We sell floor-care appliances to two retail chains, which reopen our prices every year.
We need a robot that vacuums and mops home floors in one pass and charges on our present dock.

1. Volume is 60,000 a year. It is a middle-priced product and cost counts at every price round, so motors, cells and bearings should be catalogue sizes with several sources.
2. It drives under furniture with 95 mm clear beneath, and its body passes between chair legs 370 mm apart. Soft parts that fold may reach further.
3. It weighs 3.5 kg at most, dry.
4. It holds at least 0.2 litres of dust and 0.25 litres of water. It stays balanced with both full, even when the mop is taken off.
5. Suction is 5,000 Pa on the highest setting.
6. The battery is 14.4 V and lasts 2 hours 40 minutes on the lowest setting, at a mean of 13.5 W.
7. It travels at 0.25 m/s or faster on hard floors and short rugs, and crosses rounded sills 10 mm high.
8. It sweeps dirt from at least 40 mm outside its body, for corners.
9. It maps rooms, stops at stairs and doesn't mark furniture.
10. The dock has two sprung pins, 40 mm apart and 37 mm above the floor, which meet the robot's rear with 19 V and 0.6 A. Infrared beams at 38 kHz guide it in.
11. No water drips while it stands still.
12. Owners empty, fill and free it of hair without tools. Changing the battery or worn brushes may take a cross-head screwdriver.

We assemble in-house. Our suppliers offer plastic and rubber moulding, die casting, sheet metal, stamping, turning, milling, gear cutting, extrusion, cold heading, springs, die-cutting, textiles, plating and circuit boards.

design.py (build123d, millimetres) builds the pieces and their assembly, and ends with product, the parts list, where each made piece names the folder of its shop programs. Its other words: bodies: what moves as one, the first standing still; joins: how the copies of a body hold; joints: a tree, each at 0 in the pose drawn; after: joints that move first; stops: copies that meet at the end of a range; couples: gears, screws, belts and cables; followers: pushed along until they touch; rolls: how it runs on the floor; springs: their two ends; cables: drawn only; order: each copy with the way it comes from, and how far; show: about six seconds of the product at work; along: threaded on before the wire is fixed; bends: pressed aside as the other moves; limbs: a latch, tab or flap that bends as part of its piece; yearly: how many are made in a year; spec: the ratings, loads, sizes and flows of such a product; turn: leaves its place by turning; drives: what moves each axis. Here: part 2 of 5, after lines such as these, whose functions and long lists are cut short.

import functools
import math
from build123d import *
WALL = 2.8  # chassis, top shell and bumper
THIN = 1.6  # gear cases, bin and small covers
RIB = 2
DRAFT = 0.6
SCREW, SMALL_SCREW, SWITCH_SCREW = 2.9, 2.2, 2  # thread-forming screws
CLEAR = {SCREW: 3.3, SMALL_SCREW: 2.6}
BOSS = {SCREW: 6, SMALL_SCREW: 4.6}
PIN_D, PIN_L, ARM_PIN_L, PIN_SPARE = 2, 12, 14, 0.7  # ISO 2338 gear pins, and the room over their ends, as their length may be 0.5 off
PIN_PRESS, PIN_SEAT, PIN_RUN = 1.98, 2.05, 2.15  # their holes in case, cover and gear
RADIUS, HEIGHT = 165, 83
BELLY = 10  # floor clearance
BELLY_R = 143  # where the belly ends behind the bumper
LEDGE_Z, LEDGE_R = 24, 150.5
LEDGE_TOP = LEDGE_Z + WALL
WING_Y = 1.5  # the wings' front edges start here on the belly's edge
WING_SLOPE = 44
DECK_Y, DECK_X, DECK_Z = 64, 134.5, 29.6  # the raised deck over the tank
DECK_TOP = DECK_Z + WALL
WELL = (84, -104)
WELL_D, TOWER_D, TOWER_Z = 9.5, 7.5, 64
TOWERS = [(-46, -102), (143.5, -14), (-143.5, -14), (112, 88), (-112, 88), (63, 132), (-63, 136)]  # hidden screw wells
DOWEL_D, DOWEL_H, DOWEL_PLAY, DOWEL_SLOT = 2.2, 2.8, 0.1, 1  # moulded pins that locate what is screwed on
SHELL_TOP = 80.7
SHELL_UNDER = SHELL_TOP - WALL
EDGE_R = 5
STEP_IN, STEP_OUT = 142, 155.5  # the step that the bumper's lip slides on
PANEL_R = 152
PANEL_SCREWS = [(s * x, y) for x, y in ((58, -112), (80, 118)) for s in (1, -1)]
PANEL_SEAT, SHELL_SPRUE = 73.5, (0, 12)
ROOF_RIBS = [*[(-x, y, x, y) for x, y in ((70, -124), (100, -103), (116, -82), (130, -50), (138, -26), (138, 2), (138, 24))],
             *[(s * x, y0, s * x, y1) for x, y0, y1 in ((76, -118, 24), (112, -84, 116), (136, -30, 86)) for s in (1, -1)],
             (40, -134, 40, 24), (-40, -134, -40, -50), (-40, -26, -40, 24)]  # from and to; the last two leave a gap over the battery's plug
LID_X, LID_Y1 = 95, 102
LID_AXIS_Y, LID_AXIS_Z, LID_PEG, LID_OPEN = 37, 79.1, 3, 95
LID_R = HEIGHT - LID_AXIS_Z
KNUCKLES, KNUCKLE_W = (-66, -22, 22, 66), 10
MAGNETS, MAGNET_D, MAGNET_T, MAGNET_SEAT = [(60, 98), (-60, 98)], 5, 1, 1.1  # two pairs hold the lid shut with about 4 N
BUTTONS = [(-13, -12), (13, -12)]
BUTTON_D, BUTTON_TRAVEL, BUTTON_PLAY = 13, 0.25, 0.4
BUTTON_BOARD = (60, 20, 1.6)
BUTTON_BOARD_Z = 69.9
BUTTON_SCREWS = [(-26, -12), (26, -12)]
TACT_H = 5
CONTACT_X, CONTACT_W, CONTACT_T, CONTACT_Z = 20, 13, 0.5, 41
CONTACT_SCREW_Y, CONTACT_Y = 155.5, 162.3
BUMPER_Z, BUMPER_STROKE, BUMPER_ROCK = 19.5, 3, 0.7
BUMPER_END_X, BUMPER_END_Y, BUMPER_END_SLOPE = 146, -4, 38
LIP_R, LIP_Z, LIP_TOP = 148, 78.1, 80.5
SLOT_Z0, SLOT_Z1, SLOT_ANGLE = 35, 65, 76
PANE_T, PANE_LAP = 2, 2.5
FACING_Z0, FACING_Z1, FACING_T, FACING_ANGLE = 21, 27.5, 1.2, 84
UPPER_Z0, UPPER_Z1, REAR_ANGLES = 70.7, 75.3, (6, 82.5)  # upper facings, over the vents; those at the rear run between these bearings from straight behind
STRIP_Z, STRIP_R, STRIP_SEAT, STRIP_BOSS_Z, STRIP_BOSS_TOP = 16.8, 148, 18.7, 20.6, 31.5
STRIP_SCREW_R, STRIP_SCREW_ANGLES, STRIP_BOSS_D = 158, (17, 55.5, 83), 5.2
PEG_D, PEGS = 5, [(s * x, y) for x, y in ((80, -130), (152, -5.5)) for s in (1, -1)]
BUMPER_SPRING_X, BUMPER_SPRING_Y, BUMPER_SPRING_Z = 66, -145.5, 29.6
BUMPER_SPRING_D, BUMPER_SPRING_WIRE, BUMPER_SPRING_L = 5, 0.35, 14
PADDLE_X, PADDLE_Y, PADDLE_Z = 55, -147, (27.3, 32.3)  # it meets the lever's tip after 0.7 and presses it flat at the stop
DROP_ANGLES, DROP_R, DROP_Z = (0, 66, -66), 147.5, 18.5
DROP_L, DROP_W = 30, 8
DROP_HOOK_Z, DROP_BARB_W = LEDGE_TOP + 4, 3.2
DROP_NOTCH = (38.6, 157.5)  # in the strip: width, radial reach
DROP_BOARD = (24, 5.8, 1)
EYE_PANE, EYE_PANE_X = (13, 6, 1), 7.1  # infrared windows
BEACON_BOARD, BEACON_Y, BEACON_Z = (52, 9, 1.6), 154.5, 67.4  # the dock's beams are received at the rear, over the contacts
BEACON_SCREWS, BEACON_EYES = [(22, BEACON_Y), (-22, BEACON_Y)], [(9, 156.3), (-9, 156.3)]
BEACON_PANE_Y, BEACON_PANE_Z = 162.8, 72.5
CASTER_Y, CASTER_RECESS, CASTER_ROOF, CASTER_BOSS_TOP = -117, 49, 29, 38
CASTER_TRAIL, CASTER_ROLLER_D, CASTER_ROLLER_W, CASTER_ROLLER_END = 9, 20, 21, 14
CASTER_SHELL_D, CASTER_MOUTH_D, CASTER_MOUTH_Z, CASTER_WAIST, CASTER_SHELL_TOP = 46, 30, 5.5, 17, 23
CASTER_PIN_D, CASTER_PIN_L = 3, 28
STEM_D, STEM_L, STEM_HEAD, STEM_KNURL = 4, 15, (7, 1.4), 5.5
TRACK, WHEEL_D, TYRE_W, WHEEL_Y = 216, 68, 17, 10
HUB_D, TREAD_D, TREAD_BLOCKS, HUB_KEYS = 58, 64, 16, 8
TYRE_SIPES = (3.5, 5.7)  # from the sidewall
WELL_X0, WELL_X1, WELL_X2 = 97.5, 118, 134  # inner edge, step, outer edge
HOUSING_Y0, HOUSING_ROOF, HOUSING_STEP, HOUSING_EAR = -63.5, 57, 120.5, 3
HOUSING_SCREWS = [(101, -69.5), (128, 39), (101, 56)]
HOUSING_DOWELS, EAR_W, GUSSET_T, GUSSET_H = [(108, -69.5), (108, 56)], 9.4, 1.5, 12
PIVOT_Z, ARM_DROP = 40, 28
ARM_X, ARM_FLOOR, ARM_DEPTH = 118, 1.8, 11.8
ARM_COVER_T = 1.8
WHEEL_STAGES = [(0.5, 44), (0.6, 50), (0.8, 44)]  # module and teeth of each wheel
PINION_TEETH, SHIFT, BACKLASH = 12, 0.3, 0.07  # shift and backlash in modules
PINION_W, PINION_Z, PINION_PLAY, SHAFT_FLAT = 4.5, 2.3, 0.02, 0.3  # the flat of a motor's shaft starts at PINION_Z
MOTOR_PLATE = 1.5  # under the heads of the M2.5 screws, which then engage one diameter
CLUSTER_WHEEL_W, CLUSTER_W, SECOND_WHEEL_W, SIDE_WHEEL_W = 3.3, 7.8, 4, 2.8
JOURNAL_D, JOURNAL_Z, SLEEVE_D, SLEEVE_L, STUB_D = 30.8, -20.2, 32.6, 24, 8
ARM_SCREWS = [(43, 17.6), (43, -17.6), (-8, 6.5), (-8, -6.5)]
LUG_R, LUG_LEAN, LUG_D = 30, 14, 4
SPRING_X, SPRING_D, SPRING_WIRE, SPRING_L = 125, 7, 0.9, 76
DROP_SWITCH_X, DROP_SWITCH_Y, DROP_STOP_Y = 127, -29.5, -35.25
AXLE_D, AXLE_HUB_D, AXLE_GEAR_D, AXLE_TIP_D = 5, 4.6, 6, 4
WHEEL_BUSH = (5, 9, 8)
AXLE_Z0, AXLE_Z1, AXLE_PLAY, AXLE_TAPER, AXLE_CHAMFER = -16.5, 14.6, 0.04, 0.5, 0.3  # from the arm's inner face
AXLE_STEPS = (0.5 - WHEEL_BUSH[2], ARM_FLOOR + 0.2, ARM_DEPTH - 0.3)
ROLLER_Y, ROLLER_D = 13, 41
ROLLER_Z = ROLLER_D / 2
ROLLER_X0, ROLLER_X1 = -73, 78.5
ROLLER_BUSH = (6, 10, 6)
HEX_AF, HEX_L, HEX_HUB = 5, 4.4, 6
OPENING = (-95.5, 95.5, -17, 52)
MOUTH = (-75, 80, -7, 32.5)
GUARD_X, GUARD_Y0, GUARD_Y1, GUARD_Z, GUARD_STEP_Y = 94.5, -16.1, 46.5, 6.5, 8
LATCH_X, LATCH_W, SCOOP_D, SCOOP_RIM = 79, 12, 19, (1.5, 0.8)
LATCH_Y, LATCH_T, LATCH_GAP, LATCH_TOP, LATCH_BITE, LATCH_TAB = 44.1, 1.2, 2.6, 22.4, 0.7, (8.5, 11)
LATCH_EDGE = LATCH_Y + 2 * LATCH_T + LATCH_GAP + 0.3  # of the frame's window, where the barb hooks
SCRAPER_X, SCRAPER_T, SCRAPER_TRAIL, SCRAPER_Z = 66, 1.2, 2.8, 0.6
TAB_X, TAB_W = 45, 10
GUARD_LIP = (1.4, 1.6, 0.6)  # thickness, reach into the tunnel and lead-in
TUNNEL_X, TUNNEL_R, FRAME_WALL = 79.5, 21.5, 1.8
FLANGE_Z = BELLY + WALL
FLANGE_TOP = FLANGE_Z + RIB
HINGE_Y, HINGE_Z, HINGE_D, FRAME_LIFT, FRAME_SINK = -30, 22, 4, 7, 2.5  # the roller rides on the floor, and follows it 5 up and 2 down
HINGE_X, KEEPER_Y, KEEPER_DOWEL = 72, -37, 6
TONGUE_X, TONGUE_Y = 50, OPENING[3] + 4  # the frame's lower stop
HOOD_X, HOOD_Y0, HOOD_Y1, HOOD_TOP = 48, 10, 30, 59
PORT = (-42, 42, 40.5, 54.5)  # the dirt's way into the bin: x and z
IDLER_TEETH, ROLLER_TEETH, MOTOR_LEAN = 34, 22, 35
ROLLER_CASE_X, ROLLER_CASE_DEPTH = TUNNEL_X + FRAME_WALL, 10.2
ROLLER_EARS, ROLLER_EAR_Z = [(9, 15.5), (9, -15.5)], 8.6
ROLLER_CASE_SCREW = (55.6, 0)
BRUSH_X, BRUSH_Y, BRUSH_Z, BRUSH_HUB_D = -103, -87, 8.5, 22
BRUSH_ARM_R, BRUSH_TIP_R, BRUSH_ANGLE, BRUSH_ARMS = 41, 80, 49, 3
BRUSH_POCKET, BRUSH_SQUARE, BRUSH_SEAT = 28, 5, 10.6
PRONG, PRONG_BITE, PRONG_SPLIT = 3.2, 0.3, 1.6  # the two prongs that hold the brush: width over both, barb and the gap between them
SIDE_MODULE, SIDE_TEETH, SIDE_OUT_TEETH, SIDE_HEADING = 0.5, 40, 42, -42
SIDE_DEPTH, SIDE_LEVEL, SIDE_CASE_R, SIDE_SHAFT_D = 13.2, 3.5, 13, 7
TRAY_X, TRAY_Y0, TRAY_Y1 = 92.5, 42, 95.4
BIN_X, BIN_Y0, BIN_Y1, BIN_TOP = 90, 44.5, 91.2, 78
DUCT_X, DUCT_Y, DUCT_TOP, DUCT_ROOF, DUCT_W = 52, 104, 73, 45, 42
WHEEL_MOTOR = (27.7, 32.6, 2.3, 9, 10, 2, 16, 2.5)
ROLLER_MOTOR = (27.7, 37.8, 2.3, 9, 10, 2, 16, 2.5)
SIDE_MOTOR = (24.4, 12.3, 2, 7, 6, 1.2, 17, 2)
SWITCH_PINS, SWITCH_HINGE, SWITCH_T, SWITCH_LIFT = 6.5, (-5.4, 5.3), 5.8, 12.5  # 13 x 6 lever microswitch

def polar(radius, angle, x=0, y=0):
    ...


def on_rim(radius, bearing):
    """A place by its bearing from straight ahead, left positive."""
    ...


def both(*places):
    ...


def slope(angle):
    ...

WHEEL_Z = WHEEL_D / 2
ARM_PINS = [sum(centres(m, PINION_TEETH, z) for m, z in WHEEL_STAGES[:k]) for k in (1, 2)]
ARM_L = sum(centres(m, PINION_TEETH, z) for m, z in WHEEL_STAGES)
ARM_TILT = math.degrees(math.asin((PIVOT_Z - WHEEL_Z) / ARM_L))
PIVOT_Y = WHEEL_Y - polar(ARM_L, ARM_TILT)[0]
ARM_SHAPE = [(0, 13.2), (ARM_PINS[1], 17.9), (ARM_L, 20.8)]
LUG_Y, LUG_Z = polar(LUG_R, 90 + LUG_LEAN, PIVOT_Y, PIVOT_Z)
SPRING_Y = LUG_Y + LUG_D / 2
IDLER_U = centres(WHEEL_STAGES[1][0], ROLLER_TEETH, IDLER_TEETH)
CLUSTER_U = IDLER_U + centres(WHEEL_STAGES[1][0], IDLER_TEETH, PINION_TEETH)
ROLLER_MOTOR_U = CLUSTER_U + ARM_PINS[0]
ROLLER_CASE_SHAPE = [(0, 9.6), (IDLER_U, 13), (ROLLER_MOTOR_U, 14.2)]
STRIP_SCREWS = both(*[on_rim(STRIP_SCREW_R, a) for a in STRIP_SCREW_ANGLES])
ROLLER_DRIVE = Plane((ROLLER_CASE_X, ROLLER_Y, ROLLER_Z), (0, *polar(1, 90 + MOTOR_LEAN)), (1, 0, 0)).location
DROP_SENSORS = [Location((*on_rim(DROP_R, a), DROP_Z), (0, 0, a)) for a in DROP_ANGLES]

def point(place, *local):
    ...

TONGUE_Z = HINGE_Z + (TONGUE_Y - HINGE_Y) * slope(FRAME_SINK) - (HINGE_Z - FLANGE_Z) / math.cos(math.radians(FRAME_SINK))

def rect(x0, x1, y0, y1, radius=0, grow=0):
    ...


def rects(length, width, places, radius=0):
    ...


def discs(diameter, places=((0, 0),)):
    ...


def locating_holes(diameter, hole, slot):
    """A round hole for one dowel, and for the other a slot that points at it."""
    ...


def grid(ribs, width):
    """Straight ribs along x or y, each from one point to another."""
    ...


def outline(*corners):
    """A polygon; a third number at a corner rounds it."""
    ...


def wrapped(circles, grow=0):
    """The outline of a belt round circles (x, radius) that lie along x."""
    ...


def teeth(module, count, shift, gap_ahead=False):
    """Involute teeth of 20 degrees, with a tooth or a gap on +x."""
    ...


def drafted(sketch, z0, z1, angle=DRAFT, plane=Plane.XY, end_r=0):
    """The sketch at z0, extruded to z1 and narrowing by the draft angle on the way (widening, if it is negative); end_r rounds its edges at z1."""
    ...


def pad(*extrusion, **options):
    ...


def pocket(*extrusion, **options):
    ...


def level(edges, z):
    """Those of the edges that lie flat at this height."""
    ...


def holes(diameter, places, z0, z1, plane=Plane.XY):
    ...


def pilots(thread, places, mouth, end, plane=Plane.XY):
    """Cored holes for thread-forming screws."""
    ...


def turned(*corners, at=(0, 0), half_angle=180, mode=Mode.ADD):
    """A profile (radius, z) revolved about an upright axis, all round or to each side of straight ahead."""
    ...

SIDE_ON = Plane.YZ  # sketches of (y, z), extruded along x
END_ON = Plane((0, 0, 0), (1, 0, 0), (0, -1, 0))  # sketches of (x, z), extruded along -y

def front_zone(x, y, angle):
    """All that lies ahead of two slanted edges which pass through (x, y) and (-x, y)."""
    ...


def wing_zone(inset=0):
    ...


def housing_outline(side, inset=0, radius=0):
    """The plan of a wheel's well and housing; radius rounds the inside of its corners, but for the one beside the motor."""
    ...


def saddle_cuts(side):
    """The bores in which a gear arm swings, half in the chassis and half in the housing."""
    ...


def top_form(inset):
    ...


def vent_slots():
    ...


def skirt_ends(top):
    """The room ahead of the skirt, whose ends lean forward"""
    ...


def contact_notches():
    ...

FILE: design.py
def make_top_shell():
    with BuildPart() as room:
        add(top_form(WALL))
        pocket(discs(BOSS[SCREW], [WELL, *TOWERS]), TOWER_Z + WALL, SHELL_TOP, -DRAFT)
        pocket(discs(BOSS[SMALL_SCREW], BUTTON_SCREWS), BUTTON_BOARD_Z + BUTTON_BOARD[2], SHELL_TOP, -DRAFT)
        pocket(discs(BOSS[SMALL_SCREW], BEACON_SCREWS), BEACON_Z + BEACON_BOARD[2], SHELL_TOP, -DRAFT)
        pocket(rects(8, 9, both((LID_X + 3, LID_AXIS_Y))), SHELL_UNDER - 2.2, SHELL_TOP, 0)
        # end walls of the skirt
        for side in (1, -1):
            corners = [(x, WING_Y + 1.2 + (x - BELLY_R + 1) * slope(WING_SLOPE) + y) for x, y in ((148, 0), (RADIUS, 0), (RADIUS, 2.2), (148, 2.2))]
            pocket(outline(*[(side * x, y) for x, y in corners]), DECK_TOP + 0.3, SHELL_TOP, -DRAFT)
        # ribs across the roof
        pocket(grid(ROOF_RIBS, 1.5), SHELL_UNDER - 2.9, SHELL_TOP, 0)
        # inner wall behind the bumper, above the scanner's beam
        pocket((discs(2 * STEP_OUT - 4) - discs(2 * STEP_OUT - 8)) & wing_zone(-3), SLOT_Z1, SHELL_TOP, -DRAFT)
    with BuildPart() as shell:
        add(top_form(0))
        add(room.part, mode=Mode.SUBTRACT)
        add(skirt_ends(SHELL_TOP + 1) - drafted(discs(2 * STEP_OUT - 1), DECK_TOP - 1, SHELL_TOP + 1, -DRAFT), mode=Mode.SUBTRACT)
        # mouth of the bin well, and the trough and seats of the lid's hinge
        mouth = TRAY_Y1 - RIB - 0.2
        pocket(outline((mouth - 1, SHELL_TOP - 1.8), (mouth, SHELL_TOP - 1.8), (mouth + 1.4, SHELL_TOP), (mouth - 1, SHELL_TOP)), -DUCT_X, DUCT_X, 0, SIDE_ON)  # leads the gasket in
        pocket(rect(-BIN_X - 0.7, BIN_X + 0.7, LID_AXIS_Y, mouth) + rect(-LID_X - 0.4, LID_X + 0.4, LID_AXIS_Y - LID_R - 0.5, LID_AXIS_Y + LID_R + 0.5), SHELL_TOP + 1, SHELL_UNDER - 4)
        seat = LID_PEG / 2 + 0.1
        pocket(outline(*[(LID_AXIS_Y + y, LID_AXIS_Z + z, *r) for y, z, *r in ((-seat, -seat, 1.5), (seat, -seat, 1.5), (seat + 0.1, 3), (-seat - 0.1, 3))]), -LID_X - 4.5, LID_X + 4.5, 0, SIDE_ON)
        hook = [(-LID_R - 4, 0), (-seat, 0), (-seat, -seat, 1.5), (seat, -seat, 1.5), (seat + 0.05, 1.2), (LID_R + 0.3, 1.2), (LID_R + 0.4, -4.6, 1.5), (-LID_R - 1.5, -4.6)]
        for x in KNUCKLES:  # hooks that carry the open lid
            pad(outline(*[(LID_AXIS_Y + y, LID_AXIS_Z + z, *r) for y, z, *r in hook]), x - KNUCKLE_W / 2, x + KNUCKLE_W / 2, 0, SIDE_ON)
        holes(BUTTON_D + 3, BUTTONS, SHELL_UNDER, SHELL_TOP)
        pilots(SCREW, [WELL, *TOWERS], TOWER_Z + WALL, SHELL_UNDER - 1)
        pilots(SMALL_SCREW, BUTTON_SCREWS, BUTTON_BOARD_Z + BUTTON_BOARD[2], SHELL_UNDER)
        pilots(SMALL_SCREW, BEACON_SCREWS, BEACON_Z + BEACON_BOARD[2], SHELL_UNDER - 1)
        holes(CLEAR[SCREW], PANEL_SCREWS, PANEL_SEAT - WALL, PANEL_SEAT)
        holes(MAGNET_D + 0.1, MAGNETS, SHELL_TOP - MAGNET_SEAT, SHELL_TOP)
        # the dock receivers' windows; the wall between them parts left from right
        panes = [(x, BEACON_PANE_Z) for x, _ in BEACON_EYES]
        pocket(rects(EYE_PANE[0] + 0.1, EYE_PANE[1] + 0.1, panes), -BEACON_PANE_Y, -RADIUS, 0, END_ON)
        pocket(rects(EYE_PANE[0] - 2, EYE_PANE[1] - 1.2, panes, 1), -BEACON_PANE_Y, 2.5 - BEACON_PANE_Y, 0, END_ON)
        # vents, and notches for the charging contacts
        pocket(vent_slots(), -RADIUS, -DECK_Y - 30, 0, END_ON)
        add(contact_notches(), mode=Mode.SUBTRACT)
    return shell.part


def make_top_panel():
    with BuildPart() as panel:
        turned((0, SHELL_TOP), (PANEL_R, SHELL_TOP), (PANEL_R - 0.1, HEIGHT, 1.6), (0, HEIGHT))
        pad(discs(BOSS[SCREW] + 0.4, PANEL_SCREWS), SHELL_TOP, PANEL_SEAT)
        pilots(SCREW, PANEL_SCREWS, PANEL_SEAT, SHELL_TOP + 0.4)
        pocket(rect(-LID_X, LID_X, LID_AXIS_Y - LID_R, LID_Y1, grow=0.4) + rects(36, 24, [(0, LID_Y1)], 11), SHELL_TOP, HEIGHT, 0)
        holes(BUTTON_D + 0.4, BUTTONS, SHELL_TOP, HEIGHT)
        holes(8, [SHELL_SPRUE], SHELL_TOP, SHELL_TOP + 0.6)  # room for the mark of the shell's sprue
    return panel.part


def make_lid():
    """Its origin lies on the hinge."""
    under, length = SHELL_TOP - LID_AXIS_Z, LID_Y1 - LID_AXIS_Y
    with BuildPart() as lid:
        pad(rect(-LID_X, LID_X, 0, length), under, LID_R, 0)
        with BuildSketch(SIDE_ON):
            Circle(LID_R)
            Circle(under, mode=Mode.SUBTRACT)
            Rectangle(LID_R, LID_R, align=(Align.MAX, Align.MIN), mode=Mode.INTERSECT)
        extrude(amount=LID_X, both=True)
        cheek, notch = discs(2 * under + 2) + rect(0, under + 1, 0, under + 1), KNUCKLE_W / 2 + 0.4
        for side in (1, -1):
            pad(cheek, side * (LID_X - 2.5), side * LID_X, 0, SIDE_ON)
            pad(discs(LID_PEG), side * LID_X, side * (LID_X + 4), 0, SIDE_ON)
        for x in KNUCKLES:  # a bar between two cheeks lies in each hook of the shell
            pocket(rect(x - notch, x + notch, -LID_R - 1, LID_PEG / 2 + 0.2), -LID_R, LID_R + 1, 0)
            for side in (1, -1):
                pad(cheek, x + side * notch, x + side * (notch + 2.5), 0, SIDE_ON)
            pad(discs(LID_PEG), x - notch, x + notch, 0, SIDE_ON)
        pad(rects(30, 12, [(0, length)], 5), under + 1, LID_R, 0)  # finger tab
        holes(MAGNET_D + 0.1, [(x, y - LID_AXIS_Y) for x, y in MAGNETS], under, under + MAGNET_SEAT)
    return lid.part


def make_button():
    """Its origin lies under its stem, on the switch."""
    top = HEIGHT - BUTTON_BOARD_Z - BUTTON_BOARD[2] - TACT_H
    flange, r = top - (HEIGHT - SHELL_TOP) - BUTTON_PLAY, BUTTON_D / 2
    with BuildPart() as button:
        turned((0, 0), (1.2, 0), (1.3, top - 1.5), (r - 1.4, top - 1.5), (r - 1.3, flange - 1.2), (r + 1, flange - 1.2), (r + 1, flange), (r, flange), (r - 0.05, top, 0.6), (0, top))
    return button.part


# Bumper


def bumper_radius(z, depth=0):
    return RADIUS - depth - (z - BUMPER_Z) * slope(DRAFT)


def bumper_zone():
    return front_zone(BUMPER_END_X, BUMPER_END_Y, BUMPER_END_SLOPE)


def make_bumper():
    middle, half = (SLOT_Z0 + SLOT_Z1) / 2, (SLOT_Z1 - SLOT_Z0) / 2
    with BuildPart() as bumper:
        turned((RADIUS, BUMPER_Z), (bumper_radius(LIP_TOP), LIP_TOP, EDGE_R), (LIP_R, LIP_TOP), (LIP_R, LIP_Z + 0.3), (bumper_radius(LIP_Z, WALL), LIP_Z, EDGE_R - WALL), (RADIUS - WALL, BUMPER_Z))
        add(drafted(bumper_zone(), BUMPER_Z - 1, LIP_TOP + 1), mode=Mode.INTERSECT)
        # the ends run out straight inside, so that the mould's slide can leave
        relief = outline((LIP_R, BUMPER_Z - 1), (bumper_radius(BUMPER_Z - 1, WALL + 0.35), BUMPER_Z - 1), (bumper_radius(LIP_Z, WALL + 0.35), LIP_Z - 0.05, EDGE_R - WALL), (LIP_R, LIP_Z - 0.05))
        end = extrude((END_ON.offset(8.5) * relief).faces(), 25, dir=(*polar(1, 87), 0), mode=Mode.SUBTRACT)
        mirror(end, Plane.YZ, mode=Mode.SUBTRACT)
        # the scanner's slot, with round ends
        turned((RADIUS - 6, SLOT_Z0), (RADIUS + 2, SLOT_Z0), (RADIUS + 2, SLOT_Z1), (RADIUS - 6, SLOT_Z1), half_angle=SLOT_ANGLE, mode=Mode.SUBTRACT)
        for side in (1, -1):
            pocket(discs(2 * half), RADIUS - 6, RADIUS + 2, 0, Plane((0, 0, middle), z_dir=(*on_rim(1, side * SLOT_ANGLE), 0)))
        # bosses for the strip, tied to the wall
        pad(discs(STRIP_BOSS_D, STRIP_SCREWS), STRIP_BOSS_TOP, STRIP_BOSS_Z)
        for angle in STRIP_SCREW_ANGLES:
            x, y = on_rim(STRIP_SCREW_R, angle)
            front = -math.sqrt((RADIUS - 1.2) ** 2 - x * x)
            pad(rects(1.6, y - front, both((x, (y + front) / 2))) if angle < 45 else rects(5, 1.6, both((x + 3.2, y))), STRIP_BOSS_TOP, STRIP_BOSS_Z + 0.5)
        pilots(SMALL_SCREW, STRIP_SCREWS, STRIP_BOSS_Z, STRIP_BOSS_TOP)
        # paddles for the switches
        front = -math.sqrt((RADIUS - 1.2) ** 2 - PADDLE_X ** 2)
        pad(rects(1.8, PADDLE_Y - front, both((PADDLE_X, (PADDLE_Y + front) / 2))), PADDLE_Z[1], PADDLE_Z[0])
        # seats and pegs for the springs
        seats = both((BUMPER_SPRING_X, BUMPER_SPRING_Z))
        for x, z in seats:
            pad(rects(1.6, 5.4, [(x, z)]), -BUMPER_SPRING_Y, -BUMPER_SPRING_Y + 4, -DRAFT, END_ON)
        pad(discs(BUMPER_SPRING_D - 1.2, seats), -BUMPER_SPRING_Y + 3.8, -BUMPER_SPRING_Y - 2.5, 1, END_ON)
    return bumper.part


def make_bumper_window():
    z0, z1 = SLOT_Z0 - PANE_LAP, SLOT_Z1 + PANE_LAP
    with BuildPart() as window:
        turned(*[(bumper_radius(z, WALL + t), z) for z, t in ((z0 + 0.05, 0), (z1 - 0.05, 0), (z1, 0.4), (z1 - 0.14, PANE_T), (z0 + 0.14, PANE_T), (z0, 0.4))], half_angle=SLOT_ANGLE + 6.3)
        # raised eye in the middle of the pane
        eye = bumper_radius(55, WALL)
        add(drafted(rects(36, 8, [(0, 56)], 3.9), eye - 1.3, eye + 1, 3, END_ON)[0] & Solid.make_cylinder(eye + 0.8, 90) - Solid.make_cylinder(eye - 0.5, 90))
    return window.part


def facing(seat, z0, z1, half_angle):
    """A soft strip to each side of straight ahead, on a wall whose radius at each height is given by seat."""
    with BuildPart() as strip:
        turned((seat(z0), z0), (RADIUS + FACING_T, z0 + 0.3, 0.8), (RADIUS + FACING_T, z1 - 0.3, 0.8), (seat(z1), z1), half_angle=half_angle)
    return strip.part


def make_bumper_facing():
    return facing(bumper_radius, FACING_Z0, FACING_Z1, FACING_ANGLE)


def make_upper_facing():
    return facing(bumper_radius, UPPER_Z0, UPPER_Z1, FACING_ANGLE)


def make_rear_facing():
    """It sits on the top shell's skirt, and is turned to its side of the rear when it is placed."""
    skirt = lambda z: RADIUS - 0.55 * (z - DECK_TOP) / (SHELL_TOP - DECK_TOP)
    return facing(skirt, UPPER_Z0, UPPER_Z1, (REAR_ANGLES[1] - REAR_ANGLES[0]) / 2)


def make_bumper_strip():
    with BuildPart() as strip:
        turned((STRIP_R - 4, STRIP_Z), (RADIUS - 3, STRIP_Z, 2), (RADIUS - 0.3, BUMPER_Z - 1.2), (RADIUS - 0.3, BUMPER_Z), (STRIP_R - 4, BUMPER_Z))
        add(drafted(bumper_zone(), STRIP_Z, BUMPER_Z, 0), mode=Mode.INTERSECT)
        holes(2 * STRIP_R, [(0, 0)], STRIP_Z, BUMPER_Z)
        # notches round the drop sensors and the side brush
        pocket(rects(DROP_NOTCH[0], 2 * (DROP_NOTCH[1] - DROP_R), [Pos(0, 0, -DROP_Z) * place for place in DROP_SENSORS], 1), STRIP_Z, BUMPER_Z, 0)
        holes(BRUSH_HUB_D + 12, [(BRUSH_X, BRUSH_Y - 2)], STRIP_Z, BUMPER_Z)
        pad(discs(7.6, STRIP_SCREWS), BUMPER_Z, STRIP_BOSS_Z)
        holes(5, STRIP_SCREWS, STRIP_Z, STRIP_SEAT)
        holes(CLEAR[SMALL_SCREW], STRIP_SCREWS, STRIP_SEAT, STRIP_BOSS_Z)
        # guide pegs, whose gussets also bear under the ledge when the robot is lifted by its bumper
        pad(discs(PEG_D + 0.1, PEGS), BUMPER_Z, LEDGE_TOP - 0.2)
        pad(rects(PEG_D + 3, 1.6, PEGS) + rects(1.6, PEG_D + 3, PEGS), BUMPER_Z, LEDGE_Z - 0.4)
    return strip.part


def make_bumper_spring():  # the coils are drawn as a tube
    with BuildPart() as spring:
        pad(discs(BUMPER_SPRING_D) - discs(BUMPER_SPRING_D - 2 * BUMPER_SPRING_WIRE), 0, BUMPER_SPRING_L, 0)
    return spring.part


def make_drop_sensor_housing():
    """Opaque, with a cell and a window each for the infrared lamp and its receiver; hooks at the ends snap through the ledge."""
    high, hook = LEDGE_Z - DROP_Z, DROP_L / 2 - 1.3
    with BuildPart() as housing:
        pad(rects(DROP_L, DROP_W, [(0, 0)], 1), high, 0)
        pocket(rects(DROP_BOARD[0] + 0.4, DROP_BOARD[1] + 0.2, [(0, 0)]), high, high - DROP_BOARD[2] - 0.1, 0)
        pocket(rects(10, DROP_BOARD[1] - 0.8, both((6.1, 0))), high, EYE_PANE[2])
        pocket(rects(EYE_PANE[0] + 0.1, EYE_PANE[1] + 0.1, both((EYE_PANE_X, 0))), 0, EYE_PANE[2], 0)
        for side in (1, -1):
            barb = DROP_HOOK_Z - DROP_Z + 0.1
            arm = (0.1, high), (1.3, high), (1.3, barb + 1.3), (1, barb + 1.8), (0.4, barb + 1.8)
            for corners, width in ((arm, 4), (((1.3, barb), (1.85, barb), (1.85, barb + 0.3), (1.3, barb + 1.3)), DROP_BARB_W)):
                pad(outline(*[(side * (hook + x), z) for x, z in corners]), -width / 2, width / 2, 0, END_ON)
    return housing.part


def make_sensor_window():
    with BuildPart() as window:
        pad(rects(*EYE_PANE[:2], [(0, 0)]), 0, EYE_PANE[2], 0)
    return window.part


def make_charging_contact():
    """Its origin lies under its screw."""
    reach, t, drop = CONTACT_Y + 0.8 - CONTACT_SCREW_Y, CONTACT_T, CONTACT_Z - DECK_TOP - 0.5
    with BuildPart() as contact:
        pad(outline((-8, 0), (reach - t, 0, 0.5), (reach - t, -drop), (reach, -drop), (reach, t, 0.5 + t), (-8, t)), -CONTACT_W / 2, CONTACT_W / 2, 0, SIDE_ON)
        pocket(rects(CONTACT_W / 2, 8, both((CONTACT_W / 4 + 2, -8))), 0, t, 0)  # leaves the solder tag
        holes(CLEAR[SCREW], [(0, 0)], 0, t)
        holes(1.2, [(0, -6)], 0, t)
    return contact.part


# Caster: the shell's origin lies on the floor under the swivel


def roller_bay(grow):
    return rects(CASTER_ROLLER_W + 1.4 + 2 * grow, CASTER_ROLLER_D + 2 + 2 * grow, [(0, CASTER_TRAIL)], 5.5 + grow)


def caster_cone(inset):
    with BuildPart() as cone:
        with BuildSketch(Plane.XY.offset(CASTER_MOUTH_Z + inset)):
            with Locations((0, CASTER_TRAIL - 1 - inset / 2)):
                Circle(CASTER_MOUTH_D / 2 - inset)
        with BuildSketch(Plane.XY.offset(CASTER_WAIST + inset)):
            Circle(CASTER_SHELL_D / 2 - inset)
        loft(ruled=True)
        pad(discs(CASTER_SHELL_D - 2 * inset), CASTER_WAIST + inset, CASTER_SHELL_TOP + inset, -1)
    return cone.part


def make_caster_shell():
    axle, roof = CASTER_ROLLER_D / 2, CASTER_ROLLER_D + 1
    with BuildPart() as room:
        add(caster_cone(RIB))
        pocket(roller_bay(THIN) + rect(-15.6, 15.6, CASTER_TRAIL - 2.8, CASTER_TRAIL + 2.8) + rect(-12, 12, CASTER_TRAIL, 30), 0, CASTER_SHELL_TOP + 5)
    with BuildPart() as shell:
        add(caster_cone(0))
        add(room.part, mode=Mode.SUBTRACT)
        pad(discs(STEM_D + 4.4), CASTER_MOUTH_Z + 1, CASTER_ROOF - 0.2)
        pocket(roller_bay(0), CASTER_MOUTH_Z - 1, roof)
        holes(STEM_D - 0.08, [(0, 0)], CASTER_ROOF, CASTER_SHELL_TOP - 0.5)
        # slots that the axle snaps into
        slot = discs(CASTER_PIN_D + 0.04, [(CASTER_TRAIL, axle)]) + outline(*[(CASTER_TRAIL + y, z) for y, z in ((-1.3, axle), (1.3, axle), (1.3, axle - 1.4), (1.9, 4), (-1.9, 4), (-1.3, axle - 1.4))])
        pocket(slot, -CASTER_PIN_L / 2 - 0.2, CASTER_PIN_L / 2 + 0.2, 0, SIDE_ON)
    return shell.part


def make_caster_roller():
    """A barrel about z, cored from both ends."""
    half, end = CASTER_ROLLER_W / 2, CASTER_ROLLER_END / 2
    with BuildPart() as roller:
        with BuildSketch(Plane.XZ):
            with BuildLine():
                ThreePointArc((end, -half), (CASTER_ROLLER_D / 2, 0), (end, half))
                Polyline((end, half), (0, half), (0, -half), (end, -half))
            make_face()
        revolve(axis=Axis.Z)
        for side in (1, -1):
            pocket(discs(2 * end - 2) - discs(CASTER_PIN_D + 2.6), side * half, side * 1.2, 1)
            pocket(discs(CASTER_PIN_D + 0.15), 0, side * half, -0.52)
    return roller.part

def make_caster_stem():
    """Its origin lies under its head; the tip is knurled."""
    r, (head_d, head_h) = STEM_D / 2, STEM_HEAD
    with BuildPart() as stem:
        turned((0, -STEM_L), (r - 0.4, -STEM_L), (r, 0.7 - STEM_L), (r, 0), (head_d / 2, 0, 0.3), (head_d / 2, head_h, 0.4), (0, head_h))
    return stem.part


# Gears, each with its origin on its lower face


def flatted(shaft, play=0):
    """The section of a motor's D shaft."""
    return discs(shaft + play) - rect(shaft / 2 - SHAFT_FLAT + play / 2, shaft, -shaft, shaft)


def pinion(shaft, width, play):
    """It slides on up to the end of the flat, and a collar in the gearbox keeps it there."""
    with BuildPart() as gear:
        pad(teeth(0.5, PINION_TEETH, SHIFT), 0, width, 0)
        pocket(flatted(shaft, play), 0, width, 0)
    return gear.part


def pinion_collar(at, root, end):
    pad(discs(4.8, [(at, 0)]), root, end)
    holes(2.8, [(at, 0)], root, end)


def cluster(wheel, pinion_module, wheel_w, width):
    """A wheel (module, teeth) with a pinion on its upper face."""
    module, count = wheel
    with BuildPart() as gear:
        pad(teeth(module, count, -SHIFT, gap_ahead=True), 0, wheel_w, 0)
        pad(teeth(pinion_module, PINION_TEETH, SHIFT), wheel_w, width, 0)
        pocket(discs(module * (count - 9)) - discs(PIN_D + 3.2), 0, wheel_w - THIN, 2)
        holes(PIN_RUN, [(0, 0)], 0, width)
    return gear.part


def make_motor_pinion():
    return pinion(WHEEL_MOTOR[2], PINION_W, PINION_PLAY)


def make_side_pinion():
    return pinion(SIDE_MOTOR[2], SIDE_LEVEL, 2 * PINION_PLAY)


def make_first_gear():
    return cluster(WHEEL_STAGES[0], WHEEL_STAGES[1][0], CLUSTER_WHEEL_W, CLUSTER_W)


def make_second_gear():
    return cluster(WHEEL_STAGES[1], WHEEL_STAGES[2][0], SECOND_WHEEL_W, ARM_DEPTH - ARM_FLOOR - 1)


def make_side_cluster_gear():
    return cluster((SIDE_MODULE, SIDE_TEETH), SIDE_MODULE, SIDE_WHEEL_W, 2 * SIDE_LEVEL - 0.5)


def make_axle_gear():
    module, count = WHEEL_STAGES[2]
    with BuildPart() as gear:
        pad(teeth(module, count, -SHIFT, gap_ahead=True), 0, 4.6, 0)
        pocket(discs(module * (count - 8)) - discs(AXLE_GEAR_D + 5), 0, 2.4, 2)
        pad(discs(AXLE_GEAR_D + 5), 4.6, ARM_DEPTH - ARM_FLOOR - 0.8)
        holes(AXLE_GEAR_D - 0.08, [(0, 0)], 0, ARM_DEPTH)
        pocket(discs(AXLE_GEAR_D + 0.4), 0, 4, 1.5)  # leads the axle in
    return gear.part


def make_idler_gear():
    module = WHEEL_STAGES[1][0]
    with BuildPart() as gear:
        pad(teeth(module, IDLER_TEETH, -SHIFT, gap_ahead=True), 0, 4, 0)
        pocket(discs(module * (IDLER_TEETH - 8)) - discs(PIN_D + 3.2), 0, 2.2, 2)
        pad(discs(PIN_D + 2.2), 4, CLUSTER_W)
        holes(PIN_RUN, [(0, 0)], 0, CLUSTER_W)
    return gear.part


def make_roller_gear():
    """Teeth, journal and the hexagon that turns the roller."""
    shoulder = ROLLER_CASE_X + ROLLER_CASE_DEPTH - 0.3 - ROLLER_X1
    with BuildPart() as gear:
        pad(teeth(WHEEL_STAGES[1][0], ROLLER_TEETH, SHIFT), 0, 4, 0)
        pad(discs(ROLLER_BUSH[0] + 2.4), 4, 5, 0)
        pad(discs(ROLLER_BUSH[0] - 0.1), 5, shoulder - 0.3, 0)
        with BuildSketch() as hexagon:
            RegularPolygon(HEX_AF / 2, 6, major_radius=False)
        pad(hexagon.sketch, shoulder - 0.3, shoulder + HEX_L)
        pocket(discs(2.6), 0, shoulder + 1)
    return gear.part


def make_side_output_gear():
    """Its origin lies on the case's underside; the square end points down."""
    top = THIN + 0.3 + SIDE_LEVEL - 0.2
    neck = BRUSH_SEAT + THIN + 4.5 - LEDGE_TOP
    seat, half, turn = BRUSH_SEAT - LEDGE_TOP, PRONG / 2, BRUSH_ANGLE - SIDE_HEADING
    with BuildPart() as gear:
        pad(teeth(SIDE_MODULE, SIDE_OUT_TEETH, -SHIFT, gap_ahead=True), THIN + 0.3, top, 0)
        pocket(discs(SIDE_MODULE * (SIDE_OUT_TEETH - 9)) - discs(SIDE_SHAFT_D), top, top - 1.6, 2)
        pad(discs(SIDE_SHAFT_D - 0.6), top, SIDE_DEPTH - 0.3)
        pad(discs(SIDE_SHAFT_D), THIN + 0.3, neck)
        pad(rects(BRUSH_SQUARE, BRUSH_SQUARE, [(0, 0)], 0.8).moved(Rot(Z=BRUSH_ANGLE - SIDE_HEADING)), neck, neck - 4.5)
        pocket(discs(3.2), SIDE_DEPTH, neck + 3)
        # two prongs, which snap through the floor of the brush's hub
        barb = [(half, neck - 4), (half, seat), (half + PRONG_BITE, seat - PRONG_BITE), (half + PRONG_BITE, seat - 0.5), (half - 0.3, seat - 1.6)]
        pad(outline(*barb, *[(-x, z) for x, z in barb[::-1]]), -half, half, 0, END_ON.rotated((0, 0, turn)))
        pocket(rects(PRONG_SPLIT, SIDE_SHAFT_D + 1, [(0, 0)]).moved(Rot(Z=turn)), seat - 2, neck + 1)
    return gear.part


# Wheel modules. An arm's pieces have x along the arm, z outward and the origin on the pivot.


def motor_seat(motor, z0, z1, at=0):
    """Holes for a motor's boss and its two face screws; a motor on z = 0 has them spot-faced."""
    screws = [(at, s * motor[6] / 2) for s in (1, -1)]
    holes(motor[4] + 0.15, [(at, 0)], z0, z1)
    holes(motor[7] + 0.3, screws, z0, z1)
    if z0 == 0:
        holes(2 * motor[7] + 0.4, screws, MOTOR_PLATE, z1)


def arm_case(side):
    pins, axle, bush = [(u, 0) for u in ARM_PINS], [(ARM_L, 0)], WHEEL_BUSH
    lug = polar(LUG_R, side * (90 + LUG_LEAN + ARM_TILT))
    with BuildPart() as case:
        pad(wrapped(ARM_SHAPE), 0, ARM_DEPTH)
        # the spring's lug: a post on two webs
        for foot in (-5, 4):
            pad(outline((foot - 1, side * 11.5), (foot + 1, side * 11.5), (lug[0] + 1, lug[1]), (lug[0] - 1, lug[1])), 0, ARM_DEPTH - 1)
        pad(discs(4, [(0.68 * lug[0] - 0.16, 0.68 * lug[1] + side * 3.7)]), 0, ARM_DEPTH - 1)  # rounds off the fork between them
        holes(SPRING_D + 3, [lug], 3, ARM_DEPTH)
        pad(discs(LUG_D + 0.15, [lug]), 0, ARM_DEPTH)
        pocket(wrapped(ARM_SHAPE, -ARM_FLOOR + 0.2), ARM_DEPTH, ARM_FLOOR, end_r=THIN / 2)
        pad(discs(BOSS[SMALL_SCREW] + 0.1, ARM_SCREWS), 0, ARM_DEPTH)
        pilots(SMALL_SCREW, ARM_SCREWS, ARM_DEPTH, ARM_FLOOR + 1)
        # sleeve round the motor, whose end is the inner pivot
        pad(discs(SLEEVE_D), 0, ARM_FLOOR, 0)
        pad(discs(SLEEVE_D), 0, JOURNAL_Z)
        pad(discs(JOURNAL_D), JOURNAL_Z, -SLEEVE_L)
        pocket(discs(WHEEL_MOTOR[0] + 0.65), -SLEEVE_L, 0, end_r=THIN / 2)
        motor_seat(WHEEL_MOTOR, 0, ARM_FLOOR)
        # axle bush and gear pins
        pad(discs(bush[1] + 4, axle), 0, ARM_FLOOR - bush[2] - 1)
        fillet(level(case.edges(), 0).filter_by(GeomType.CIRCLE).filter_by(lambda edge: abs(edge.radius - bush[1] / 2 - 2) < 0.01), THIN / 2)
        holes(bush[1] - 0.05, axle, ARM_FLOOR - bush[2], ARM_FLOOR)  # a light fit: the lip and the axle's shoulder shut the bush in
        holes(bush[0] + 1.5, axle, -bush[2] - 1, 0)
        pad(discs(4.6, pins[:1]), ARM_FLOOR, ARM_DEPTH - 0.7 - CLUSTER_W - 0.15, 0)
        pad(discs(4.6, pins[1:]), ARM_FLOOR, ARM_FLOOR + 0.35, 0)
        pad(discs(4.6, pins[1:]), 0, -1.2)  # shuts this pin in, as the motor does the other
        holes(PIN_PRESS, pins, 0, ARM_DEPTH)
    return case.part


def make_left_arm_case():
    return arm_case(1)


def make_right_arm_case():
    return arm_case(-1)


def make_arm_cover():
    pins, top = [(u, 0) for u in ARM_PINS], ARM_DEPTH + ARM_COVER_T
    shoulder, bosses = WELL_X2 - ARM_X - 0.25, AXLE_Z1 + 1
    with BuildPart() as cover:
        pad(wrapped(ARM_SHAPE, -0.1) + discs(BOSS[SMALL_SCREW] + 0.6, ARM_SCREWS), ARM_DEPTH, top, 0)
        pad(discs(4.6, pins), ARM_DEPTH - 0.45, top, 0)
        pad(discs(4.6, pins), top, bosses, 0)
        # a spigot that sets the cover in the case
        pad((wrapped(ARM_SHAPE, -ARM_FLOOR + 0.1) - wrapped(ARM_SHAPE, -ARM_FLOOR - 0.9)) & (rect(2, 17, -30, 30) + rect(ARM_L - 4, 90, -30, 30)), ARM_DEPTH, ARM_DEPTH - 1.2, 0)
        pinion_collar(0, ARM_DEPTH, PINION_Z + PINION_W + 0.3)
        # outer pivot, and the axle's outer bearing
        pad(discs(STUB_D + 3), top, shoulder, 0)
        pad(discs(STUB_D), shoulder, shoulder + 3, 0)
        pocket(discs(STUB_D - 3.4), shoulder + 3, top)
        pad(discs(AXLE_TIP_D + 4.5, [(ARM_L, 0)]), top, bosses, 0)
        holes(AXLE_TIP_D + 0.15, [(ARM_L, 0)], ARM_DEPTH, AXLE_Z1 + 0.2)
        holes(PIN_SEAT, pins, ARM_DEPTH - 1, ARM_PIN_L + PIN_SPARE)
        holes(CLEAR[SMALL_SCREW], ARM_SCREWS, ARM_DEPTH, top)
    return cover.part


def make_wheel_axle():
    """Knurled at both seats."""
    hub, journal, gear, tip = (d / 2 for d in (AXLE_HUB_D, AXLE_D - AXLE_PLAY, AXLE_GEAR_D, AXLE_TIP_D))
    hub_end, gear_start, gear_end = AXLE_STEPS
    with BuildPart() as axle:
        turned((0, AXLE_Z0), (hub - 0.4, AXLE_Z0), (hub, AXLE_Z0 + 0.4), (hub, hub_end - AXLE_TAPER), (journal, hub_end), (journal, gear_start), (gear, gear_start),
               (gear, gear_end), (tip, gear_end), (tip, AXLE_Z1 - AXLE_CHAMFER), (tip - AXLE_CHAMFER, AXLE_Z1), (0, AXLE_Z1))
    return axle.part


def keyed_rim(diameter, half, grow=0):
    """One half of the hub's rim. The keys of the two halves alternate, so that the tyre can neither turn nor walk off."""
    with BuildSketch() as rim:
        Circle(diameter / 2)
        with PolarLocations(HUB_D / 2, HUB_KEYS // 2, half * 360 / HUB_KEYS):
            Rectangle(2 + grow, 3 + grow)
    return rim.sketch


def make_wheel_hub():
    """Its origin lies on its inboard face."""
    seat = ARM_X - TRACK / 2 + TYRE_W / 2
    with BuildPart() as hub:
        for half in (0, 1):
            pad(keyed_rim(HUB_D, half), TYRE_W / 2, half * TYRE_W)
        pocket(discs(HUB_D - 2 * RIB - 0.2), TYRE_W, RIB, end_r=RIB / 2)
        boss = seat - WHEEL_BUSH[2] + 0.5
        pad(discs(AXLE_HUB_D + 5.4), RIB, boss)
        fillet(level(hub.edges(), RIB).sort_by(SortBy.LENGTH)[0], RIB / 2)
        with BuildSketch() as spokes:
            with PolarLocations(HUB_D / 4 + 1.2, HUB_KEYS):
                Rectangle(HUB_D / 2 - 5, 1.3)
        pad(spokes.sketch, RIB, 8)
        holes(AXLE_HUB_D - 0.06, [(0, 0)], seat + AXLE_Z0 - 0.3, TYRE_W)
        pocket(discs(AXLE_HUB_D + 0.6), boss, boss - 2.5, 6)  # leads the axle in
        pocket(discs(HUB_D - 10) - discs(HUB_D - 13), 0, 0.4, 0)
    return hub.part


def tread_blocks(turn):
    """One row of blocks, each with three shallow sipes."""
    step, edges = 360 / TREAD_BLOCKS, []
    tip, root = WHEEL_D / 2, TREAD_D / 2
    for k in range(TREAD_BLOCKS):
        at = lambda r, share: polar(r, (k + turn + share) * step)
        lands = [(0.01 + 0.225 * n, 0.145 + 0.225 * n) for n in range(4)]
        for n, (a, b) in enumerate(lands):
            edges.append(Edge.make_three_point_arc(at(tip, a), at(tip, (a + b) / 2), at(tip, b)))
            if n < 3:
                edges += [Edge.make_line(at(tip, b), at(tip - 0.15, b + 0.045)), Edge.make_line(at(tip - 0.15, b + 0.045), at(tip, b + 0.09))]
        edges += [Edge.make_line(at(root, 0), at(tip, lands[0][0])), Edge.make_line(at(tip, lands[-1][1]), at(root, 0.83)), Edge.make_three_point_arc(at(root, 0.83), at(root, 0.9), at(root, 1))]
    return Sketch([Face(Wire(edges))])


def make_tyre():
    with BuildPart() as tyre:
        pad(tread_blocks(0), 0, TYRE_W / 2 - 0.6, 0)
        pad(discs(TREAD_D + 0.4), TYRE_W / 2 - 0.6, TYRE_W / 2 + 0.6, 0)
        pad(tread_blocks(0.5), TYRE_W / 2 + 0.6, TYRE_W, 0)
        turned((0, 0), (TREAD_D / 2 + 0.6, 0), (WHEEL_D / 2 + 0.5, 1.9), (WHEEL_D / 2 + 0.5, TYRE_W - 1.9), (TREAD_D / 2 + 0.6, TYRE_W), (0, TYRE_W), mode=Mode.INTERSECT)  # shoulders
        for z in (*TYRE_SIPES, *(TYRE_W - z for z in TYRE_SIPES)):  # two sipes along each row
            turned((WHEEL_D / 2 - 0.25, z), (WHEEL_D / 2 + 0.1, z - 0.45), (WHEEL_D / 2 + 0.1, z + 0.45), mode=Mode.SUBTRACT)
        for half in (0, 1):  # stretched onto the hub
            pocket(keyed_rim(HUB_D - 0.8, half, -0.2), TYRE_W / 2, half * TYRE_W, -DRAFT)
    return tyre.part


def housing_form(side, inset):
    """A wheel housing as a solid block: a low roof over the arm, and a barrel over the tyre."""
    bend = 1.5 * RIB - inset
    with BuildPart() as form:
        pad(rect(side * (WELL_X0 - RIB + inset + 0.01), side * (HOUSING_STEP - inset - 0.01), PIVOT_Y, WHEEL_Y + 45), PIVOT_Z - inset, HEIGHT)
        add(drafted(discs(WHEEL_D + 8 - 2 * inset, [(WHEEL_Y, WHEEL_Z)]), 0, side * RADIUS, 0, SIDE_ON), mode=Mode.INTERSECT)
        fillet(form.edges().filter_by(GeomType.ELLIPSE), bend)
        pad(housing_outline(side, inset, 0.7 * RIB), PIVOT_Z - inset, HOUSING_ROOF + RIB - inset, end_r=bend)
    return form.part


def wheel_housing(side):
    roof, ear, screws = HOUSING_ROOF + RIB, PIVOT_Z + HOUSING_EAR, [(side * x, y) for x, y in HOUSING_SCREWS]
    with BuildPart() as housing:
        add(housing_form(side, 0))
        # ears between gussets: the outer one also ends in the side wall, the others reach to their dowels
        for (x, y), way, end in zip(screws, (1, -1, -1), (HOUSING_DOWELS[0][0] + 3, HOUSING_STEP - RIB, HOUSING_DOWELS[1][0] + 3)):
            pad(rect(x + math.copysign(EAR_W / 2, x - side * end), side * end, y - 3.5 * way, y + 9 * way, 1), PIVOT_Z, ear, 0)
            wedge = drafted(outline((y - 2.5 * way, ear), (y + 9 * way, ear), (y + 9 * way, ear + GUSSET_H), (y + 7 * way, ear + GUSSET_H)), x - EAR_W, x + EAR_W, 0, SIDE_ON)[0]
            add([rib & wedge for rib in drafted(rects(GUSSET_T, 20, [(x + s * (EAR_W - GUSSET_T) / 2, y) for s in (1, -1)]), ear, ear + GUSSET_H)])
        add(housing_form(side, RIB), mode=Mode.SUBTRACT)
        holes(CLEAR[SCREW], screws, PIVOT_Z, ear)
        pocket(locating_holes(DOWEL_D, *[(side * x, y) for x, y in HOUSING_DOWELS]), PIVOT_Z, ear, 0)
        add(saddle_cuts(side), mode=Mode.SUBTRACT)
        pocket(rect(side * (ARM_X - 0.6), side * (ARM_X + ARM_DEPTH + 0.8), LUG_Y - 4, DROP_STOP_Y), HOUSING_ROOF - 1, roof, 0)  # its end stops the dropped arm
        # the stop that carries the robot on the arm
        pad(rects(ARM_DEPTH - 4, RIB, [(side * (ARM_X + ARM_DEPTH / 2 + 1), WHEEL_Y)]), HOUSING_ROOF, WHEEL_Z + ARM_SHAPE[-1][1] - 0.03, 0)
        # the spring's hook, and the switch's pin and boss
        y, x = SPRING_Y + SPRING_L, side * SPRING_X
        pad(rect(x - 1.8, x + 1.8, y - 0.05, y + 6.5) + rect(x - 5.5, x + 5.5, y + 4.5, y + 6.5), HOUSING_ROOF + 0.2, LUG_Z + SPRING_D / 2 + 0.5)
        pad(rects(1.6, 40, [(x + s * 4.8, y - 13.5) for s in (1, -1)]), HOUSING_ROOF + 0.2, LUG_Z)  # ribs beside the spring
        pocket(outline((y + 1.7, LUG_Z + 5), (y + 1.9, LUG_Z - 0.5), (y + 3.1, LUG_Z - 0.5), (y + 3.3, LUG_Z + 5)), x - 2, x + 2, 0, SIDE_ON)
        screw, pin = ([(side * (DROP_SWITCH_X + s * SWITCH_PINS / 2), DROP_SWITCH_Y)] for s in (1, -1))
        pad(discs(SWITCH_SCREW - 0.1, pin), roof, roof + 3, 0)
        pad(discs(BOSS[SMALL_SCREW], screw), HOUSING_ROOF, HOUSING_ROOF - 2.4, 0)
        pilots(SWITCH_SCREW, screw, roof, HOUSING_ROOF - 2.5)
    return housing.part


def make_left_wheel_housing():
    return wheel_housing(1)


def make_right_wheel_housing():
    return wheel_housing(-1)


def make_suspension_spring():  # the coils are drawn as a tube, without the hooks round lug and post
    with BuildPart() as spring:
        pad(discs(SPRING_D) - discs(SPRING_D - 2 * SPRING_WIRE), 0, SPRING_L, 0)
    return spring.part


# Roller module


def frame_form(inset):
    """The roller's tunnel and the hood over it, as a solid block."""
    grow, foot = FRAME_WALL - inset, FLANGE_Z - inset
    r, bend = TUNNEL_R + grow, FRAME_WALL / 2 + grow
    half = r / math.cos(math.radians(DRAFT)) + (ROLLER_Z - foot) * slope(DRAFT)
    with BuildPart() as form:
        with BuildSketch(SIDE_ON):
            with BuildLine():
                vault = CenterArc((ROLLER_Y, ROLLER_Z), r, DRAFT, 180 - 2 * DRAFT)
                Polyline(vault @ 1, (ROLLER_Y - half, foot), (ROLLER_Y + half, foot), vault @ 0)
            make_face()
        extrude(amount=RADIUS, both=True)
        add(drafted(rect(-TUNNEL_X - grow - 0.2, TUNNEL_X + grow + 0.2, -RADIUS, RADIUS), foot, HOOD_TOP), mode=Mode.INTERSECT)
        fillet(form.edges().filter_by(GeomType.ELLIPSE), bend)
        pad(rect(-HOOD_X, HOOD_X, HOOD_Y0, HOOD_Y1 + 0.3, 3.4, -inset), ROLLER_Z, HOOD_TOP - inset, end_r=bend)
        fillet(form.edges().filter_by(GeomType.LINE).filter_by(Axis.X).filter_by(lambda edge: abs(edge.center().Y - HOOD_Y0 - inset) < 1).sort_by(Axis.Z)[0], FRAME_WALL / 2 + inset)
    return form.part


def roller_ear_places():
    return [point(ROLLER_DRIVE, *ear)[1:] for ear in ROLLER_EARS]


def make_brush_frame():
    """Tunnel, hood and hinge arms."""
    axis, ears = [(ROLLER_Y, ROLLER_Z)], roller_ear_places()
    arm_x, rear = HINGE_X - RIB / 2 - 0.4, OPENING[3] - 0.8
    with BuildPart() as frame:
        add(frame_form(0))
        pad(rect(-GUARD_X, GUARD_X, GUARD_Y0, rear), FLANGE_Z, FLANGE_TOP, 0)
        fillet(level(frame.faces().filter_by(Plane.XY).sort_by(Axis.Z)[1].inner_wires()[0].edges(), FLANGE_TOP), FRAME_WALL / 2)
        # the tongue that stops the sinking frame on the chassis
        tongue = outline((rear - 2 * RIB, FLANGE_TOP), (rear - 2 * RIB, FLANGE_Z), (rear, FLANGE_Z), (rear, TONGUE_Z, FRAME_WALL / 2), (TONGUE_Y, TONGUE_Z), (TONGUE_Y, TONGUE_Z + RIB),
                         (rear - RIB + 0.1, TONGUE_Z + RIB, 1.5 * FRAME_WALL), (rear - RIB, FLANGE_TOP, FRAME_WALL / 2))
        pad(tongue, -TONGUE_X, TONGUE_X, 0, SIDE_ON)
        # hinge arms and pegs
        for side in (1, -1):
            pad(rect(side * (arm_x - 3), side * arm_x, HINGE_Y - 3, ROLLER_Y - TUNNEL_R + 3), FLANGE_TOP - 0.5, HINGE_Z + 3)
            pad(discs(HINGE_D, [(HINGE_Y, HINGE_Z)]), side * (arm_x - 1), side * (HINGE_X + 3), 0, SIDE_ON)
        # seat and bosses for the gear case
        pad(discs(2 * TUNNEL_R, axis) & rect(-50, 50, FLANGE_TOP, 50), TUNNEL_X + 0.5, ROLLER_CASE_X + 0.25, 0, SIDE_ON)
        pad(discs(BOSS[SMALL_SCREW] + 0.4, ears), TUNNEL_X + 0.5, ROLLER_CASE_X + ROLLER_EAR_Z, DRAFT, SIDE_ON)
        add(frame_form(FRAME_WALL), mode=Mode.SUBTRACT)
        pilots(SMALL_SCREW, ears, ROLLER_CASE_X + ROLLER_EAR_Z, ROLLER_CASE_X + 1, SIDE_ON)
        pocket(wrapped(ROLLER_CASE_SHAPE, 0.3), 0, 20, 0, Plane(ROLLER_DRIVE))
        pocket(discs(ROLLER_BUSH[1] + 3.4, axis), TUNNEL_X - 2, ROLLER_CASE_X + 1, 0, SIDE_ON)
        # slot for the idle cap, the outlet, and windows for the guard's tabs and latches
        pocket(rect(-TUNNEL_X - 5 - HEX_L, -TUNNEL_X + 2, ROLLER_Y - 7.3, ROLLER_Y + 7.3), FLANGE_Z - 1, ROLLER_Z + 7.1)
        pocket(rect(*PORT, 3), -HOOD_Y1 + 4, -HOOD_Y1 - 1, 0, END_ON)
        front = LATCH_Y - 0.6
        pocket(rects(LATCH_W + 0.6, LATCH_EDGE - front, both((LATCH_X, (LATCH_EDGE + front) / 2))) + rects(TAB_W + 0.6, 3.4, both((TAB_X, GUARD_Y0 + 3.3))), FLANGE_Z, FLANGE_TOP + FRAME_WALL / 2, 0)
        pad(rect(29, 29 + RIB, rear - 4.7, rear) + rect(-29 - RIB, -29, rear - 4.7, rear), FLANGE_TOP, HINGE_Z + 0.47)  # upper stops
    return frame.part


def make_hinge_keeper():
    """Its origin lies under its screw; its finger covers the frame's peg, and a dowel keeps it from turning."""
    with BuildPart() as keeper:
        pad(rect(-4, 4, -KEEPER_DOWEL - 3, HINGE_Y - KEEPER_Y + 3, 1) - rect(-5, -2.2, 3, 20) - rect(2.2, 5, 3, 20), 0, RIB, 0)
        holes(CLEAR[SCREW], [(0, 0)], 0, RIB)
        holes(DOWEL_D + DOWEL_PLAY, [(0, -KEEPER_DOWEL)], 0, RIB)
    return keeper.part


def latch_bays():
    """The gaps in the guard's rear wall in which the latches stand."""
    return rects(LATCH_W + 2.4, 6, both((LATCH_X, LATCH_Y + 3)))


def latch_section():
    """A U whose outer leg carries the barb and ends in the finger tab: about 5 N on the tab frees it."""
    a, b, c, d = LATCH_Y, LATCH_Y + LATCH_T, LATCH_Y + LATCH_T + LATCH_GAP, LATCH_Y + 2 * LATCH_T + LATCH_GAP
    (z0, z1), crown, hook, tip = LATCH_TAB, LATCH_TOP - LATCH_T, FLANGE_TOP + 0.1, LATCH_EDGE + LATCH_BITE
    return outline((a - 1, GUARD_Z), (b, GUARD_Z), (b + 0.15, crown, 1.1), (c - 0.03, crown, 1.1), (c + 0.1, z0), (d + 1.5, z0, 0.5), (d + 1.5, z1), (d + 0.1, z1), (d + 0.1, hook),
                   (tip, hook), (tip, hook + 0.4), (d + 0.05, hook + 3.6), (d, LATCH_TOP, 2.2), (a + 0.15, LATCH_TOP, 2.2), (a, GUARD_Z + RIB), (a - 1, GUARD_Z + RIB))


def latch_flanks(side):
    """The room between a latch's two drafted sides."""
    return drafted(rects(LATCH_W, 2 * RADIUS, [(side * LATCH_X, 0)]), GUARD_Z, LATCH_TOP + 1)[0]


def make_roller_guard():
    with BuildPart() as guard:
        step = GUARD_STEP_Y
        pad(outline((GUARD_Y0, BELLY), (step - 3, BELLY), (step, GUARD_Z), (GUARD_Y1 - 0.1, GUARD_Z, 0.8), (GUARD_Y1, FLANGE_Z), (GUARD_Y0, FLANGE_Z)), -GUARD_X, GUARD_X, 0, SIDE_ON)
        add(drafted(rect(-GUARD_X, GUARD_X, -50, 60), FLANGE_Z, 0), mode=Mode.INTERSECT)
        pocket(rect(*MOUTH, 0.8), FLANGE_Z, GUARD_Z - 1, -DRAFT)
        # cored out from above
        pocket(rect(-GUARD_X + THIN, GUARD_X - THIN, step + 1, GUARD_Y1 - THIN) - rect(*MOUTH, grow=THIN), FLANGE_Z, GUARD_Z + RIB)
        pocket(latch_bays(), FLANGE_Z, GUARD_Z, 0.52)
        pocket(rect(MOUTH[1] - 1, GUARD_X + 1, ROLLER_Y - 6.3, ROLLER_Y + 6.3), FLANGE_Z, BELLY + 0.6, 0)
        pad(rect(-TUNNEL_X - 4.5, -TUNNEL_X - 0.2, ROLLER_Y - 1, ROLLER_Y + 1), GUARD_Z + 1, ROLLER_Z - 7.1)  # holds the idle cap up
        # a lip bears on the tunnel's rear wall, so that a sill can't push the guard off its tabs
        (thick, reach, lead_in), wall = GUARD_LIP, ROLLER_Y + TUNNEL_R
        top, back = FLANGE_Z + reach, wall - 0.1
        pad(outline((wall - thick, GUARD_Z + 1), (wall, GUARD_Z + 1), (back, top - lead_in), (back - lead_in, top), (wall - thick + 0.1, top)), -SCRAPER_X, SCRAPER_X, 0, SIDE_ON)
        # two tabs in front and two latches behind hook over the frame's flange
        hook = FLANGE_TOP + 0.1
        tab = outline(*[(GUARD_Y0 + y, z) for y, z in ((3.3, FLANGE_Z - 1), (1.8, FLANGE_Z - 1), (1.8, hook), (0.8, hook), (0.8, hook + 0.6), (1.6, hook + 1.6), (3.2, hook + 1.6))])
        for side in (1, -1):
            pad(tab, side * TAB_X - TAB_W / 2, side * TAB_X + TAB_W / 2, 0, SIDE_ON)
            add(drafted(latch_section(), 0, side * GUARD_X, 0, SIDE_ON)[0] & latch_flanks(side))
    return guard.part


def make_scraper():
    """A rubber lip behind the mouth, which trails just over the floor and keeps the suction there."""
    y, t, knee, top = GUARD_Y1 - 0.06, SCRAPER_T, GUARD_Z + 0.5, FLANGE_Z - 0.8
    with BuildPart() as scraper:
        section = outline((y, top), (y, knee), (y + SCRAPER_TRAIL, SCRAPER_Z), (y + SCRAPER_TRAIL + t / 2, SCRAPER_Z), (y + t, knee), (y + t, top))
        pad(section, -SCRAPER_X, SCRAPER_X, 0, SIDE_ON)
    return scraper.part


def make_roller_gear_case():
    """x points from the roller to the motor, z outward."""
    pins, bush = [(IDLER_U, 0), (CLUSTER_U, 0)], ROLLER_BUSH
    nose = ROLLER_X1 + 0.7 - ROLLER_CASE_X
    with BuildPart() as case:
        pad(wrapped(ROLLER_CASE_SHAPE), ROLLER_CASE_DEPTH, 0)
        pad(discs(7, ROLLER_EARS) + rect(6, 12, -15, 15), ROLLER_EAR_Z, ROLLER_CASE_DEPTH, 0)
        pocket(wrapped(ROLLER_CASE_SHAPE, -THIN), ROLLER_CASE_DEPTH, THIN, end_r=THIN / 2)
        pad(discs(BOSS[SMALL_SCREW] + 0.4, [ROLLER_CASE_SCREW]), THIN, ROLLER_CASE_DEPTH)
        pilots(SMALL_SCREW, [ROLLER_CASE_SCREW], ROLLER_CASE_DEPTH, THIN)
        holes(CLEAR[SMALL_SCREW], ROLLER_EARS, ROLLER_EAR_Z, ROLLER_CASE_DEPTH)
        pad(discs(bush[1] + 3.2), 0, nose, 0)
        pad(discs(bush[1] + 3.2), THIN, nose + bush[2] + 1, 0)
        holes(bush[1] - 0.05, [(0, 0)], nose + 1, ROLLER_CASE_DEPTH)  # a light fit: the lip and the gear's shoulder shut the bush in
        holes(bush[0] + 0.6, [(0, 0)], nose, 0)
        pad(discs(4.2, pins), THIN, THIN + 0.35, 0)
        holes(PIN_PRESS, pins, 0, ROLLER_CASE_DEPTH)
        motor_seat(ROLLER_MOTOR, 0, THIN, ROLLER_MOTOR_U)
    return case.part
